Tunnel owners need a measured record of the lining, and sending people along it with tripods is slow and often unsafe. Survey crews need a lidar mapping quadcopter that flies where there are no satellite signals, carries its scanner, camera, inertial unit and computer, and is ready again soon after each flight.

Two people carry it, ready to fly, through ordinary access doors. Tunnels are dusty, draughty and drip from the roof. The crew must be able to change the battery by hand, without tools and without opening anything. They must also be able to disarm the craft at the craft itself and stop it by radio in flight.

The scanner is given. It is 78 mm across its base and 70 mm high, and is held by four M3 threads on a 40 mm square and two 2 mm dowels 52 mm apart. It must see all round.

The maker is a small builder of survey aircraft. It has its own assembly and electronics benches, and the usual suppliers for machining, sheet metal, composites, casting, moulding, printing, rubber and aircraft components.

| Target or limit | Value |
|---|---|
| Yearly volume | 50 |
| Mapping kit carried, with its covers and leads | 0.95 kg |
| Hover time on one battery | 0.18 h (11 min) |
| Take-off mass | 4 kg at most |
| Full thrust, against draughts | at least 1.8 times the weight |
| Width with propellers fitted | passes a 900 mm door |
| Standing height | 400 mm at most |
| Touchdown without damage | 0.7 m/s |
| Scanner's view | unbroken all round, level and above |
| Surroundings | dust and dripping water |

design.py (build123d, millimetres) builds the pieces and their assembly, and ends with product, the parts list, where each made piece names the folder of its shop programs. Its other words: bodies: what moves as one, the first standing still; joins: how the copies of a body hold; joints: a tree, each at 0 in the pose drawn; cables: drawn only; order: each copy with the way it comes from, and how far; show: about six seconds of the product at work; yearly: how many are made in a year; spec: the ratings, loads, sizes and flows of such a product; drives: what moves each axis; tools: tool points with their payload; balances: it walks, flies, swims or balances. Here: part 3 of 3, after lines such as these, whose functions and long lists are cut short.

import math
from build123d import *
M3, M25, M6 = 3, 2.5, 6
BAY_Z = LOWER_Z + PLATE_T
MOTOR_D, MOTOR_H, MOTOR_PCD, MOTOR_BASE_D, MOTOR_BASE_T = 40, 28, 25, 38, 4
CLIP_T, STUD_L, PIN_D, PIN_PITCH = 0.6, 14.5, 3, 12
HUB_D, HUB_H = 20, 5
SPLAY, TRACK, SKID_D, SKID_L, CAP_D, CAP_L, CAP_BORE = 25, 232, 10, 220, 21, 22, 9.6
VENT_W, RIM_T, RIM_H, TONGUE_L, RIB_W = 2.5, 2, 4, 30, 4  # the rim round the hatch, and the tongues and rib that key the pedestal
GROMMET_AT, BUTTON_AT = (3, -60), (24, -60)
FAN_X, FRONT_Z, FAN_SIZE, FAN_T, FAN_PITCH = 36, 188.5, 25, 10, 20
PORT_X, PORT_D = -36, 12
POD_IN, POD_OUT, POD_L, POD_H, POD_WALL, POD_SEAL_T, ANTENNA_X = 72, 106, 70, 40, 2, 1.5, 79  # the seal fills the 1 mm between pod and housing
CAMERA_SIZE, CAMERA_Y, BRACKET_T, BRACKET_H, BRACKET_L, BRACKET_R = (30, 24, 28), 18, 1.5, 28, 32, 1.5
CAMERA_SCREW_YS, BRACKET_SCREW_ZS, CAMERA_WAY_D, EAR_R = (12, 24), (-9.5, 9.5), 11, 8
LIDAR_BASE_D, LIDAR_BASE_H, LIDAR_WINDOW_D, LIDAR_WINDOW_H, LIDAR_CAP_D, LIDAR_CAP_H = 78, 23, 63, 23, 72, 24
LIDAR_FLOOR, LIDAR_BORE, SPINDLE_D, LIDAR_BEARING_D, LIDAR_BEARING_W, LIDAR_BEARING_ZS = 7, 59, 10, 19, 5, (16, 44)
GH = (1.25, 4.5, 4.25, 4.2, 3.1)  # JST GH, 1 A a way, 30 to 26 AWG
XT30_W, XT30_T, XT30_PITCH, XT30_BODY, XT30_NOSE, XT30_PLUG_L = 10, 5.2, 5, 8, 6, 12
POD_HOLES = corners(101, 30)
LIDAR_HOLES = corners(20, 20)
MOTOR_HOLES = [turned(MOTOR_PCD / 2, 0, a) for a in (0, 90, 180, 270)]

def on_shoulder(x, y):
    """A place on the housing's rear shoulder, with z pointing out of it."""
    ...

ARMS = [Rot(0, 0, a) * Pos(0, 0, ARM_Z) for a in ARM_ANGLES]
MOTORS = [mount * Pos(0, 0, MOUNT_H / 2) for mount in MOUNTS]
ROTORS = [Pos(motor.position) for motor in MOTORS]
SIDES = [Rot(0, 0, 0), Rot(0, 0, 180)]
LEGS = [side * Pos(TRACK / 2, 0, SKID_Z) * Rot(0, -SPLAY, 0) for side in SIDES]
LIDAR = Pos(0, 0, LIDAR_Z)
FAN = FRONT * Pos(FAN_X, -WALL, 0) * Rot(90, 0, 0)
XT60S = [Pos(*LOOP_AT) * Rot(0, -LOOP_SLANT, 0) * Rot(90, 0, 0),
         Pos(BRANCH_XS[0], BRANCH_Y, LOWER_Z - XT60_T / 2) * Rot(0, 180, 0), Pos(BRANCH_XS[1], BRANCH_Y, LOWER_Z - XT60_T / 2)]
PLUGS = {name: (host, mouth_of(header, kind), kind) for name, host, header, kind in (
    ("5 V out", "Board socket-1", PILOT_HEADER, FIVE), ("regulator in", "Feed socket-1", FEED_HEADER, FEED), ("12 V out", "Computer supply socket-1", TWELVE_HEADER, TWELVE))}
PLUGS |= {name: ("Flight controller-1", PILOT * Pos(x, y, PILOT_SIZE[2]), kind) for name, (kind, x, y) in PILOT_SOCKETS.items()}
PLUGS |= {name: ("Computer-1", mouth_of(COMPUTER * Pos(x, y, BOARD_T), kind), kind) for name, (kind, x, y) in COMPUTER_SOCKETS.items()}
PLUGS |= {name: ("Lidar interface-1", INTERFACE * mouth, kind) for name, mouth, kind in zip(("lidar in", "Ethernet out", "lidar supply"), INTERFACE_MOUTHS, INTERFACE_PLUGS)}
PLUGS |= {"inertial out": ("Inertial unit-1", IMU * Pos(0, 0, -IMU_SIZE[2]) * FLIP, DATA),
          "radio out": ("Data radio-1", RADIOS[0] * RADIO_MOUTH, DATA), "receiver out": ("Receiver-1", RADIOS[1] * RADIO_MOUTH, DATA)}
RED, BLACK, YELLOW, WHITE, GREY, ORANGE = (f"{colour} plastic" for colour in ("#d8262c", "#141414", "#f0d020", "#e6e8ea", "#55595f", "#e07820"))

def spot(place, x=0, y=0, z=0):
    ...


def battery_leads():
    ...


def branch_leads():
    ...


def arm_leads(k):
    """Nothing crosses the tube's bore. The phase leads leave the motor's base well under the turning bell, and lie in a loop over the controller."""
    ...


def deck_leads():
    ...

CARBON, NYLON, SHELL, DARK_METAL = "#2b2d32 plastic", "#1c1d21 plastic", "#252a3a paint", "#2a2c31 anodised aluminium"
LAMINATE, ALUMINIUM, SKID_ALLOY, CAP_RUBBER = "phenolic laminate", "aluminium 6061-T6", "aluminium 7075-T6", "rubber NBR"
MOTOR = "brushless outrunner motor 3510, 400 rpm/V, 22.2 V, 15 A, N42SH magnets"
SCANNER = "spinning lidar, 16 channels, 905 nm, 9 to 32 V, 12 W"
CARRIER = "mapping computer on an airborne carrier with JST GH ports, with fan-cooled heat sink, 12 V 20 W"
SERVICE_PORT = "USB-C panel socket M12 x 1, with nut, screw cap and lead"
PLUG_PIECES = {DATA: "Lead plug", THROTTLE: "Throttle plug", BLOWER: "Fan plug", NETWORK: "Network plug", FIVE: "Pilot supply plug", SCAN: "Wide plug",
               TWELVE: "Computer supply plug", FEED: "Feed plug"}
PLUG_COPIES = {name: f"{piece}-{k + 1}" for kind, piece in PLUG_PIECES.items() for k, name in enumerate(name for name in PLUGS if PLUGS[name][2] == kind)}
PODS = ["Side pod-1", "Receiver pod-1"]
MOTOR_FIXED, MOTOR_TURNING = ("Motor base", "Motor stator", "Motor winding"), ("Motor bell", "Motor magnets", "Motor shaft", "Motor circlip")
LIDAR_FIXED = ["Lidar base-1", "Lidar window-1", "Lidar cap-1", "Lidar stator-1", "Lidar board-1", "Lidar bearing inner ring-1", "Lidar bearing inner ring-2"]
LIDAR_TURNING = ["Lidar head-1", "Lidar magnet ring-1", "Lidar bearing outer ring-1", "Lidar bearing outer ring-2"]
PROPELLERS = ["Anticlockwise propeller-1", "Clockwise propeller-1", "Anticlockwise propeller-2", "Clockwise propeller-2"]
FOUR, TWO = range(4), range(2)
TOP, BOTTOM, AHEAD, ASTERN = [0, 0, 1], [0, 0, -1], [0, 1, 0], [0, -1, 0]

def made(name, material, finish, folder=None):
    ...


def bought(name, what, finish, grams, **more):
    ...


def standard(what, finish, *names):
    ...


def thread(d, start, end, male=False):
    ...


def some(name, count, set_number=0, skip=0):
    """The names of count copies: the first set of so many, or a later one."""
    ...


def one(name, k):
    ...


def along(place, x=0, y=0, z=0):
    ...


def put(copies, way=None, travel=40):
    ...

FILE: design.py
def group(name, steps, way, travel):
    return [{"group": name, "steps": steps}, put([f"@{name}"], way, travel)]


def plugs_in(*hosts):
    return [PLUG_COPIES[name] for name, (host, _, _) in PLUGS.items() if host in hosts]


def motor_turning(k):
    return [f"{name}-{k + 1}" for name in MOTOR_TURNING] + some("Motor bearing inner ring", 2, k)


def arm_steps(k):
    outward = along(ARMS[k], 1)
    motor = [f"{name}-{k + 1}" for name in MOTOR_FIXED] + some("Motor bearing outer ring", 2, k) + motor_turning(k)
    return group(f"arm {k + 1}", [
        put(one("Motor mount", k)), put(one("Mount dowel", k), TOP, 15), put(one("Lead bush", k), TOP, 15), put(motor, TOP), put(some("Motor screw", 4, k), BOTTOM),
        *group(f"tube {k + 1}", [put(one("Arm tube", k)), put(one("Tube plug", k), outward)], BOTTOM, 30), put(one("Mount cap", k), BOTTOM), put(some("Cap screw", 4, k), TOP),
        *group(f"phases {k + 1}", [put(one("Phase plug", k)), put(one("Phase socket", k), outward, 15)], BOTTOM, 30),
        *group(f"controller {k + 1}", [put(one("Mount cover", k)), put(one("Speed controller", k), TOP)], BOTTOM, 30), put(some("Cover screw", 4, k), BOTTOM),
    ], TOP, 60)


def root_steps(halves, outside):
    return [step for k in halves for step in group(f"root {k + 1}", [put(one("Root fitting", k)), put(one("Root dowel", k), outside, 15)], TOP, 40)]


def leg_steps(k):
    leg = LEGS[k]
    return [*group(f"leg {k + 1}", [
        put(one("Tee", k)), put(one("Skid tube", k), ASTERN, SKID_L), put(one("Leg strut", k), along(leg, z=1)),
        put(one("Tee bolt", k) + some("Skid bolt", 2, k), along(leg, 1), 50), put(one("Tee nut", k) + some("Skid nut", 2, k), along(leg, -1)),
        put(one("Rear skid cap", k), ASTERN), put(one("Front skid cap", k), AHEAD),
    ], along(leg, z=-1), 60), put(one("Strut bolt", k), along(leg, y=-1)), put(one("Strut nut", k), along(leg, y=1), 20)]


def pod_steps(k):
    inserts = [f"Pod insert-{n + 1}" for n, (x, _) in enumerate(POD_HOLES) if (x > 0) == (k == 0)]
    antenna = [put(["Antenna-1"], TOP), put(["Antenna nut-1"], BOTTOM, 50)] if k == 0 else []
    return group(f"pod {k + 1}", [put([PODS[k]]), put(inserts, BOTTOM, 15), put(one("Pod seal", k), along(SIDES[k], -1), 15), *antenna], TOP, 60)


def housing_steps():
    outside = along(on_shoulder(*BUTTON_AT), z=1)
    return group("housing", [
        put(["Housing-1"]), put(some("Housing insert", 4), BOTTOM), put(some("Housing insert", 2, skip=4), AHEAD), put(some("Housing insert", 4, skip=6), TOP),
        put(["Arming button-1"], outside), put(["Button nut-1"], [-v for v in outside], 90),
        {"put": ["Fan-1"], "path": [[0, -20, 0], [0, 0, -70]]}, put(some("Fan screw", 4), AHEAD), {"put": some("Fan nut", 4), "path": [[0, -15, 0], [0, 0, -70]]},
        put(["Air filter-1"], [1, 0, 0]), put(["Service port-1"], AHEAD), {"put": ["Port nut-1"], "path": [[0, -15, 0], [0, 0, -70]]},
        put(["Camera grommet-1"], AHEAD), put(["Camera bracket-1"], AHEAD), put(some("Camera bracket screw", 2), AHEAD, 50), put(["Camera-1"], AHEAD, 50),
        put(some("Camera screw", 2), [1, 0, 0], 15), put(some("Camera screw", 2, 1), [-1, 0, 0], 15), {"put": ["Cable tie-1"], "in_place": "tied"},
    ], TOP, 120)


def pedestal_steps():
    """The lidar's lead is plugged into the interface here. Its round plug goes out through the housing's shoulder as the pedestal comes down, and into the lidar last."""
    *downward, supply = plugs_in("Inertial unit-1") + plugs_in("Lidar interface-1")
    return [*group("pedestal", [
        put(["Pedestal-1"]), put(some("Pedestal insert", 6), BOTTOM),
        *group("lidar", [put(LIDAR_FIXED + LIDAR_TURNING), put(some("Lidar dowel", 2), BOTTOM, 15)], TOP, 30),
        put(some("Lidar screw", 4), BOTTOM), put(["Inertial unit-1", "Lidar interface-1"], BOTTOM), put(some("Unit screw", 6), BOTTOM),
        put(downward, BOTTOM, 20), put([supply], [1, 0, 0]), put(["Grommet-2"], [1, 0, 0], 15),
    ], TOP, 40), put(some("Pedestal screw", 4), TOP), put(["Grommet-1"], along(on_shoulder(*GROMMET_AT), z=1), 15), put(["Lidar plug-1"], ASTERN, 20)]

ORDER = [
    put(["Lower plate-1"]), put(some("Leg bracket", 2), BOTTOM), put(some("Plate spacer", 8), TOP), put(some("Bracket washer", 8), BOTTOM), put(some("Bracket screw", 8), BOTTOM),
    put(some("Tray post", 4), BOTTOM), put(some("Tray screw", 4), TOP), put(some("Board post", 4), TOP), put(some("Bay screw", 4), BOTTOM),
    *group("distribution", [put(["Distribution board-1"]), put(some("Arm socket", 4) + ["Board socket-1"], TOP, 20)], TOP, 40), put(some("Board screw", 4), TOP),
    put(["Belly seal-1"], BOTTOM), put(["Belly seal-2"], BOTTOM),
    put(some("Arm clamp", 4), TOP), *root_steps(range(4), BOTTOM), *[step for k in FOUR for step in arm_steps(k)],
    *[{"put": one("Arm plug", k), "path": [along(ARMS[k], XT30_NOSE + 1), [0, 0, 30]]} for k in FOUR], put(plugs_in("Board socket-1"), TOP),
    put(some("Arm clamp", 4, 1), TOP), *root_steps(range(4, 8), TOP),
    *group("deck", [put(["Upper plate-1"]), put(some("Board post", 8, skip=4), TOP), put(some("Post screw", 8), BOTTOM)], TOP, 60),
    put(some("Frame bolt", 16), TOP, 50), put(some("Frame nut", 16), BOTTOM), put(some("Spacer screw", 8), TOP),
    *[step for k in TWO for step in leg_steps(k)],
    *group("regulator", [put(["Regulator board-1"]), put(["Feed socket-1", "Computer supply socket-1"], TOP, 20)], TOP, 40),
    put(["Computer-1", "Heat sink-1", "Sink fan-1"], TOP), put(some("Board screw", 8, skip=4), TOP), put(["Damper-1"], TOP), put(["Flight controller-1"], TOP),
    put(["Whip antenna-1"], BOTTOM, 20), put(["Antenna nut-2"], TOP),
    *[step for k, name in enumerate(("Data radio-1", "Receiver-1")) for step in group(f"radio {k + 1}", [put([name]), put(plugs_in(name), along(SIDES[k], -1), 15)], TOP, 50)],
    put(plugs_in("Flight controller-1", "Computer-1", "Feed socket-1", "Computer supply socket-1"), TOP), put(some("Deck grommet", 3), TOP), put(["Floor grommet-1"], BOTTOM, 15),
    put(["Gasket-1"], TOP, 60), *housing_steps(), put(some("Housing screw", 4), BOTTOM), *pedestal_steps(),
    *[step for k in TWO for step in pod_steps(k)], put(some("Pod screw", 4), BOTTOM),
    *[step for k in (1, 2) for step in group(f"branch {k}", [put(one("Power socket", k)), put(one("Power plug", k), along(XT60S[k], 1), 20)], BOTTOM, 30)],
    *group("tray", [put(["Battery tray-1"]), put(["Battery pad-1", "Main fuse-1"], BOTTOM)], BOTTOM, 40), put(some("Sunk screw", 4), BOTTOM), put(["Battery-1"], BOTTOM),
    {"put": some("Battery strap", 2), "in_place": "tied"}, put(["Cell alarm-1"], [1, 0, 0], 20),
    put(PROPELLERS, TOP), put(some("Propeller washer", 4), TOP), put(some("Propeller nut", 4), TOP),
    put(["Power socket-1"], ASTERN), put(["Power plug-1"], along(XT60S[0], 1), 20),
]

# Nuts on bolts have nylon collars. Every screw in a tapped hole or an insert, and the thin nuts, take medium threadlocker, which is not listed
JOINS = [
    *[[f"Arm tube-{k + 1}", other, how] for k in FOUR for other, how in (
        (f"Tube plug-{k + 1}", "glue"), (f"Motor mount-{k + 1}", "clamp"), (f"Mount cap-{k + 1}", "clamp"),
        *[(f"{half}-{k + n}", "clamp") for half in ("Arm clamp", "Root fitting") for n in (1, 5)])],
    *[[f"Root dowel-{k + 1}", f"Root fitting-{k + 1}", "glue"] for k in range(8)], *[[f"Mount dowel-{k + 1}", f"Motor mount-{k + 1}", "press"] for k in FOUR],
    *[[f"{a}-{k + 1}", f"{b}-{k + 1}", how] for k in TWO for a, b, how in (
        ("Leg strut", "Leg bracket", "clamp"), ("Leg strut", "Tee", "clamp"), ("Skid tube", "Tee", "clamp"), ("Rear skid cap", "Skid tube", "press"), ("Front skid cap", "Skid tube", "press"))],
    *[[socket, "Distribution board-1", "solder"] for socket in some("Arm socket", 4) + ["Board socket-1"]],
    *[[socket, "Regulator board-1", "solder"] for socket in ("Feed socket-1", "Computer supply socket-1")],
    *[[dowel, "Lidar base-1", "press"] for dowel in some("Lidar dowel", 2)],
    *[[socket, "Lower plate-1", "glue"] for socket in some("Power socket", 2, skip=1)],
    *[[strap, held, "tie"] for strap in some("Battery strap", 2) for held in ("Battery-1", "Battery tray-1")], ["Cable tie-1", "Housing-1", "tie"],
    *[[PLUG_COPIES[name], host, "snap"] for name, (host, _, _) in PLUGS.items()],
    # The Amass plugs hold by their sprung contacts, and the lidar's by its screw collar; they come out by hand
    ["Lidar plug-1", "Lidar base-1", "press"], *[[f"Phase plug-{k + 1}", f"Phase socket-{k + 1}", "press"] for k in FOUR],
    *[[f"Power plug-{k + 1}", f"Power socket-{k + 1}", "press"] for k in range(3)], *[[f"Arm plug-{k + 1}", f"Arm socket-{k + 1}", "press"] for k in FOUR],
    # Inserts are knurled, and melted in with a hot tip
    *[[insert, "Housing-1", "press"] for insert in some("Housing insert", 10)], *[[insert, "Pedestal-1", "press"] for insert in some("Pedestal insert", 6)],
    *[[f"Pod insert-{k + 1}", PODS[x < 0], "press"] for k, (x, _) in enumerate(POD_HOLES)],
    # The foam is self-adhesive, and the speed controllers sit on heat-conducting tape
    ["Damper-1", "Upper plate-1", "glue"], ["Flight controller-1", "Damper-1", "glue"], ["Gasket-1", "Upper plate-1", "glue"], ["Battery pad-1", "Battery tray-1", "glue"],
    *[[seal, "Lower plate-1", "glue"] for seal in some("Belly seal", 2)], *[[f"Pod seal-{k + 1}", PODS[k], "glue"] for k in TWO], *[[f"Speed controller-{k + 1}", f"Mount cover-{k + 1}", "glue"] for k in FOUR],
    # Radios, fuse holder and alarm sit on adhesive hook-and-loop tape, and pull off by hand
    ["Data radio-1", "Lower plate-1", "glue"], ["Receiver-1", "Lower plate-1", "glue"], ["Main fuse-1", "Battery tray-1", "glue"], ["Cell alarm-1", "Battery-1", "glue"],
]

PIECES = (
    made("Lower plate", ALUMINIUM, DARK_METAL) | made("Upper plate", ALUMINIUM, DARK_METAL) | made("Battery tray", LAMINATE, CARBON)
    | made("Arm tube", ALUMINIUM, DARK_METAL) | made("Leg strut", ALUMINIUM, "#5a5e66 anodised aluminium") | made("Skid tube", SKID_ALLOY, DARK_METAL)
    | made("Root fitting", "PA12", NYLON) | made("Arm clamp", "PA12", NYLON) | made("Tee", "PA12", NYLON) | made("Tube plug", ALUMINIUM, "aluminium")
    | made("Motor mount", ALUMINIUM, "aluminium") | made("Mount cap", ALUMINIUM, "aluminium") | made("Mount cover", "aluminium 5052-H32", "aluminium")
    | made("Propeller washer", ALUMINIUM, "aluminium") | made("Leg bracket", "PA12", NYLON)
    | made("Plate spacer", ALUMINIUM, "aluminium") | made("Board post", ALUMINIUM, "aluminium") | made("Tray post", "brass C360", "brass")
    | made("Rear skid cap", CAP_RUBBER, "#e8dc30 rubber", "skid_cap") | made("Front skid cap", CAP_RUBBER, "#d03038 rubber", "skid_cap")
    | made("Housing", "PA12", SHELL) | made("Pedestal", "PA12", SHELL) | made("Side pod", "PA12", SHELL) | made("Receiver pod", "PA12", SHELL)
    | made("Belly seal", "foam", "black foam") | made("Pod seal", "foam", "black foam") | made("Air filter", "foam", "black foam") | made("Camera bracket", "aluminium 5052-H32", DARK_METAL)
    | made("Gasket", "foam", "black foam") | made("Battery pad", "foam", "black foam") | made("Damper", "foam", "black foam")
    | made("Distribution board", "FR4", "#1f4fa8 plastic") | made("Regulator board", "FR4", "#1c6b3a plastic")
    | bought("Motor base", MOTOR, DARK_METAL, 13, threads=[thread(M3, (*p, 0), (*p, MOTOR_BASE_T)) for p in MOTOR_HOLES])
    | bought("Motor stator", MOTOR, "steel", 28) | bought("Motor winding", MOTOR, "copper", 26) | bought("Motor magnets", MOTOR, "nickel", 17)
    | bought("Motor bell", MOTOR, "#34373f anodised aluminium", 30, threads=[thread(M6, (0, 0, MOTOR_H + STUD_L), (0, 0, MOTOR_H + HUB_H), male=True)])
    | bought("Motor shaft", MOTOR, "steel", 2.6) | bought("Motor circlip", MOTOR, "blackened steel", 0.06)
    | bought("Motor bearing inner ring", MOTOR, "steel", 0.4) | bought("Motor bearing outer ring", MOTOR, "steel", 0.8)
    | bought("Anticlockwise propeller", "carbon propeller 13 x 5.5, anticlockwise", CARBON, 19) | bought("Clockwise propeller", "carbon propeller 13 x 5.5, clockwise", CARBON, 19)
    | bought("Speed controller", "brushless speed controller 6S 30 A, 28 x 16, sealed in sleeve", BLACK, 12)
    | bought("Phase socket", "Amass MR30 socket, three poles, 15 A", YELLOW, 1.5) | bought("Phase plug", "Amass MR30 plug, three poles, 15 A", YELLOW, 1.5)
    | bought("Lidar base", SCANNER, "aluminium", 135, threads=[thread(M3, (*p, 0), (*p, LIDAR_FLOOR - 1)) for p in LIDAR_HOLES])
    | bought("Lidar window", SCANNER, "#120e1c plastic", 11) | bought("Lidar cap", SCANNER, "aluminium", 110) | bought("Lidar stator", SCANNER, "copper", 38)
    | bought("Lidar board", SCANNER, "#1c6b3a plastic", 8) | bought("Lidar head", SCANNER, DARK_METAL, 110) | bought("Lidar magnet ring", SCANNER, "steel", 26)
    | bought("Lidar bearing inner ring", SCANNER, "steel", 2) | bought("Lidar bearing outer ring", SCANNER, "steel", 4)
    | bought("Lidar plug", "round plug M8, eight ways", BLACK, 4) | bought("Lidar interface", "lidar interface box, 9 to 32 V, Ethernet", DARK_METAL, 28)
    | bought("Inertial unit", "inertial measurement unit, 5 V 0.5 W", "#b8402c anodised aluminium", 24)
    | bought("Camera", "USB camera module with lens and JST GH lead, 5 V 1.5 W", DARK_METAL, 42,
             threads=[thread(M25, (s * CAMERA_SIZE[0] / 2, y, 0), (s * (CAMERA_SIZE[0] / 2 - 6), y, 0)) for s in (1, -1) for y in CAMERA_SCREW_YS])
    | bought("Computer", CARRIER, "#1c6b3a plastic", 85) | bought("Heat sink", CARRIER, "aluminium", 38) | bought("Sink fan", CARRIER, BLACK, 9)
    | bought("Fan", "fan 25 x 10, 12 V 0.8 W", BLACK, 7)
    | bought("Flight controller", "flight controller with a separate fail-safe output processor, 5 V 2.5 W", "#d8d8dc plastic", 40)
    | bought("Data radio", "data radio 2.4 GHz, USB, 5 V 3 W", "#9aa0a8 anodised aluminium", 22) | bought("Receiver", "radio control receiver 900 MHz, 5 V 0.5 W", BLACK, 14)
    | bought("Antenna", "stub antenna 2.4 GHz with M6 bulkhead stem", WHITE, 5, threads=[thread(M6, (0, 0, -7), (0, 0, 0), male=True)])
    | bought("Whip antenna", "quarter-wave wire antenna 900 MHz with M6 bulkhead stem", BLACK, 4, threads=[thread(M6, (0, 0, -7), (0, 0, 0), male=True)])
    | bought("Service port", SERVICE_PORT, BLACK, 6, threads=[thread(PORT_D, (0, 0, -10), (0, 0, 0), male=True)]) | bought("Port nut", SERVICE_PORT, BLACK, 0.5, threads=[thread(PORT_D, (0, 0, 0), (0, 0, 3))])
    | bought("Arming button", "lit push button switch M6, 5 V 50 mA", "stainless steel", 3, threads=[thread(M6, (0, 0, -8), (0, 0, 0), male=True)])
    | bought("Battery", "lithium polymer battery pack 6S 22.2 V 5000 mAh 25 C, with balance lead", "#c4c8dc plastic", 700)
    | bought("Main fuse", "inline holder with MIDI fuse 80 A, 32 V", BLACK, 24) | bought("Cable tie", "nylon cable tie 2.5 x 100", BLACK, 0.1, material="nylon")
    | bought("Cell alarm", "cell monitor with low-voltage alarm, 6S", "#c8d0cc plastic", 9)
    | bought("Battery strap", "hook-and-loop strap 20 x 250", "black fabric", 5, material="fabric")
    | bought("Power socket", "Amass XT60 socket, 60 A", YELLOW, 4) | bought("Power plug", "Amass XT60 plug, 60 A", YELLOW, 3.5)
    | bought("Arm socket", "Amass XT30PW socket, 30 A", YELLOW, 1.6) | bought("Arm plug", "Amass XT30U plug, 30 A", YELLOW, 1)
    | bought("Board socket", "JST GH header, 6 ways, 1 A a way", WHITE, 0.3) | bought("Feed socket", "JST XA header, 2 ways, 3 A a way", WHITE, 0.3)
    | bought("Computer supply socket", "JST XA header, 4 ways, 3 A a way", WHITE, 0.5)
    | {piece: {"bought": f"JST {'GH' if family == GH else 'XA'} latching plug, {ways} ways, {1 if family == GH else 3} A a way", "finish": WHITE, "material": "PA6", "grams": 0.2}
       for (family, ways), piece in PLUG_PIECES.items()}
    | bought("Deck grommet", "slit rubber grommet 11 x 4.4, groove 1.5", "black rubber", 0.5, material="rubber")
    | bought("Floor grommet", "slit rubber grommet 11 x 4.4, groove 2", "black rubber", 0.5, material="rubber")
    | bought("Camera grommet", "slit rubber grommet 8 x 4.4, groove 2.5", "black rubber", 0.3, material="rubber")
    | bought("Grommet", "slit rubber grommet 11 x 4.4, groove 2.5", "#9a9ea4 rubber", 0.6, material="rubber") | bought("Lead bush", "slit oval rubber grommet 16 x 6", "black rubber", 0.2, material="rubber")
    | standard("ISO7380 M3x6", "stainless steel", "Motor screw", "Spacer screw", "Bay screw", "Post screw", "Board screw", "Unit screw", "Camera bracket screw")
    | standard("ISO7380 M3x8", "stainless steel", "Tray screw", "Pod screw", "Housing screw", "Lidar screw")
    | standard("ISO7380 M2.5x6", "stainless steel", "Cover screw", "Camera screw") | standard("ISO7380 M2.5x16", "stainless steel", "Fan screw")
    | standard("ISO10642 M3x8", "stainless steel", "Sunk screw") | standard("ISO4762 M2.5x16", "stainless steel", "Cap screw") | standard("ISO4762 M3x12", "stainless steel", "Skid bolt")
    | standard("ISO4762 M3x16", "stainless steel", "Bracket screw") | standard("ISO7089 M3", "stainless steel", "Bracket washer")  # captive on their screws
    | standard("ISO2338 3x6", "stainless steel", "Root dowel", "Mount dowel")
    | standard("ISO4762 M3x30", "stainless steel", "Strut bolt") | standard("ISO4762 M3x32", "stainless steel", "Frame bolt", "Pedestal screw")
    | standard("ISO4762 M3x35", "stainless steel", "Tee bolt")  # its end stands out toward the other leg
    | standard("ISO10511 M3", "stainless steel", "Frame nut", "Strut nut", "Tee nut", "Skid nut") | standard("ISO7040 M6", "stainless steel", "Propeller nut")
    | standard("ISO10511 M2.5", "stainless steel", "Fan nut") | standard("ISO4035 M6", "stainless steel", "Antenna nut", "Button nut")
    | standard("INSERT M3x5", "brass", "Housing insert", "Pedestal insert", "Pod insert") | standard("ISO2338 2x6", "stainless steel", "Lidar dowel")
)


def spinning(rotor_turns, lidar_turns):
    return {f"rotor {k + 1}": 360 * rotor_turns for k in FOUR} | {"lidar scan": 360 * lidar_turns}


product = {
    "name": "Lidar mapping quadcopter",
    "yearly": 50,
    "pieces": PIECES,
    "bodies": {"frame": [], "lidar head": LIDAR_TURNING}
    | {f"propeller {k + 1}": motor_turning(k) + [PROPELLERS[k], f"Propeller washer-{k + 1}", f"Propeller nut-{k + 1}"] for k in FOUR},
    "joins": JOINS,
    # Rotors 1 (front right) and 3 turn anticlockwise, 2 and 4 clockwise.
    "joints": [{"name": f"rotor {k + 1}", "type": "hinge", "on": "frame", "moves": f"propeller {k + 1}", "at": list(spot(ROTORS[k])), "axis": BOTTOM if k % 2 else TOP} for k in FOUR]
    + [{"name": "lidar scan", "type": "hinge", "on": "frame", "moves": "lidar head", "at": list(spot(LIDAR, z=LIDAR_BASE_H)), "axis": TOP}],
    # Direct drives. The blades have a thrust coefficient of 0.082: 18.7 N and 0.31 N m at 7,500 rpm, twice the craft's weight in all.
    # 400 rpm/V is 0.024 N m/A, so that takes 13.5 A and 18.8 V of back-EMF; 10 A is the continuous rating.
    # Hover takes 9 N and 0.15 N m at 5,200 rpm. The lidar scans at up to 1,200 rpm.
    "drives": [{"joint": f"rotor {k + 1}", "by": [f"Motor base-{k + 1}", f"Motor bell-{k + 1}"], "rated": 0.24, "peak": 0.32, "speed": 7500 * 6} for k in FOUR]
    + [{"joint": "lidar scan", "by": ["Lidar stator-1", "Lidar magnet ring-1"], "rated": 0.01, "peak": 0.03, "speed": 1200 * 6}],
    "tools": [{"on": "Pedestal-1", "at": list(spot(LIDAR)), "payload_kg": 0.95}],
    "balances": True,
    # Rails
    #   22.2 V, 21 A in hover and 56 A for seconds: battery, 12 AWG pair, XT60 (the hard disconnect), 80 A main fuse, shunts of the distribution board.
    #   22.2 V, 4 x 13.5 A peak, each fused 20 A: XT30 sockets, a 16 AWG pair through each arm, 30 A speed controller, three 18 AWG phase leads and an MR30 to its motor.
    #   5 V, 0.6 A: the flight controller's own converter on the distribution board, behind its own 1 A fuse; six-way GH lead, two contacts a pole, with current and voltage.
    #     The flight controller feeds the receiver and the arming button's lamp, and shares nothing but the battery with the payload.
    #   22.2 V, 1.4 A, fused 2.5 A: left XT60 under the plate, red and black 20 AWG pair, two-way XA plug on the regulator board.
    #   22.2 V, 0.6 A, fused 2 A: right XT60 under the plate, pale 22 AWG pair, two-way XA plug on the lidar interface, which feeds the lidar through its own lead.
    #   12 V, 2.2 A: regulator board to the computer, four-way XA, two contacts a pole; it feeds the fan and, at 5 V, camera, inertial unit and data radio through their leads.
    # Signals
    #   Flight controller: an orange lead to each speed controller (no encoder or brake: they read back-EMF and brake electrically), receiver, arming button, serial link
    #   to the computer. Computer: lidar by Ethernet, inertial unit by serial link, camera, data radio and service port by USB.
    #   Stop: the arming button and the receiver go to the flight controller's separate output processor, which makes the four throttle signals. The button, the radio's
    #   kill switch, or half a second of silence from the main processor stops these signals, and the speed controllers cut the motors. A running craft is stopped by radio.
    #   The main processor starts the motors only on a radio command, and stops them past 60 degrees of tilt and after landing.
    #   The pack has no cut-off of its own, which would drop the craft: the flight controller lands at 21 V, and the cell alarm sounds at 3.5 V on any cell.
    # Sheathed leads, the balance lead and the orange pairs of signal and ground (28 AWG) are drawn as one strand each
    "cables": battery_leads() + branch_leads() + [cable for k in FOUR for cable in arm_leads(k)] + deck_leads(),
    "order": ORDER,
    "show": [{"move": spinning(0, 1), "seconds": 0.8}, {"move": spinning(2, 2), "seconds": 1.2}, {"move": spinning(14, 6), "seconds": 4, "steady": True}],
    "spec": {
        "grams": 3400,
        "volts": 22.2, "watts": 470, "run_hours": 0.18,
        # The fan's cooling air: in through the filter, down the upper plate's windows, out through the pods' vents
        "flows": [{"of": "air", "bar": 0.0003, "in": list(spot(FAN, 0, 8, FAN_T + 2)), "out": [POD_OUT - 2 * POD_WALL, 0, BAY_Z + POD_H / 2], "bore": VENT_W}],
        "loads": [{"on": f"Motor mount-{k + 1}", "newtons": 19, "way": TOP, "at": list(spot(MOTORS[k]))} for k in FOUR]
        # A touchdown at 0.7 m/s, which is 18 g on this gear: the mapping kit on the pedestal, the battery under its tray, the rest on the frame
        + [{"on": "Pedestal-1", "newtons": 170, "way": BOTTOM}, {"on": "Battery tray-1", "newtons": 125, "way": BOTTOM}, {"on": "Lower plate-1", "newtons": 360, "way": BOTTOM}],
    },
}
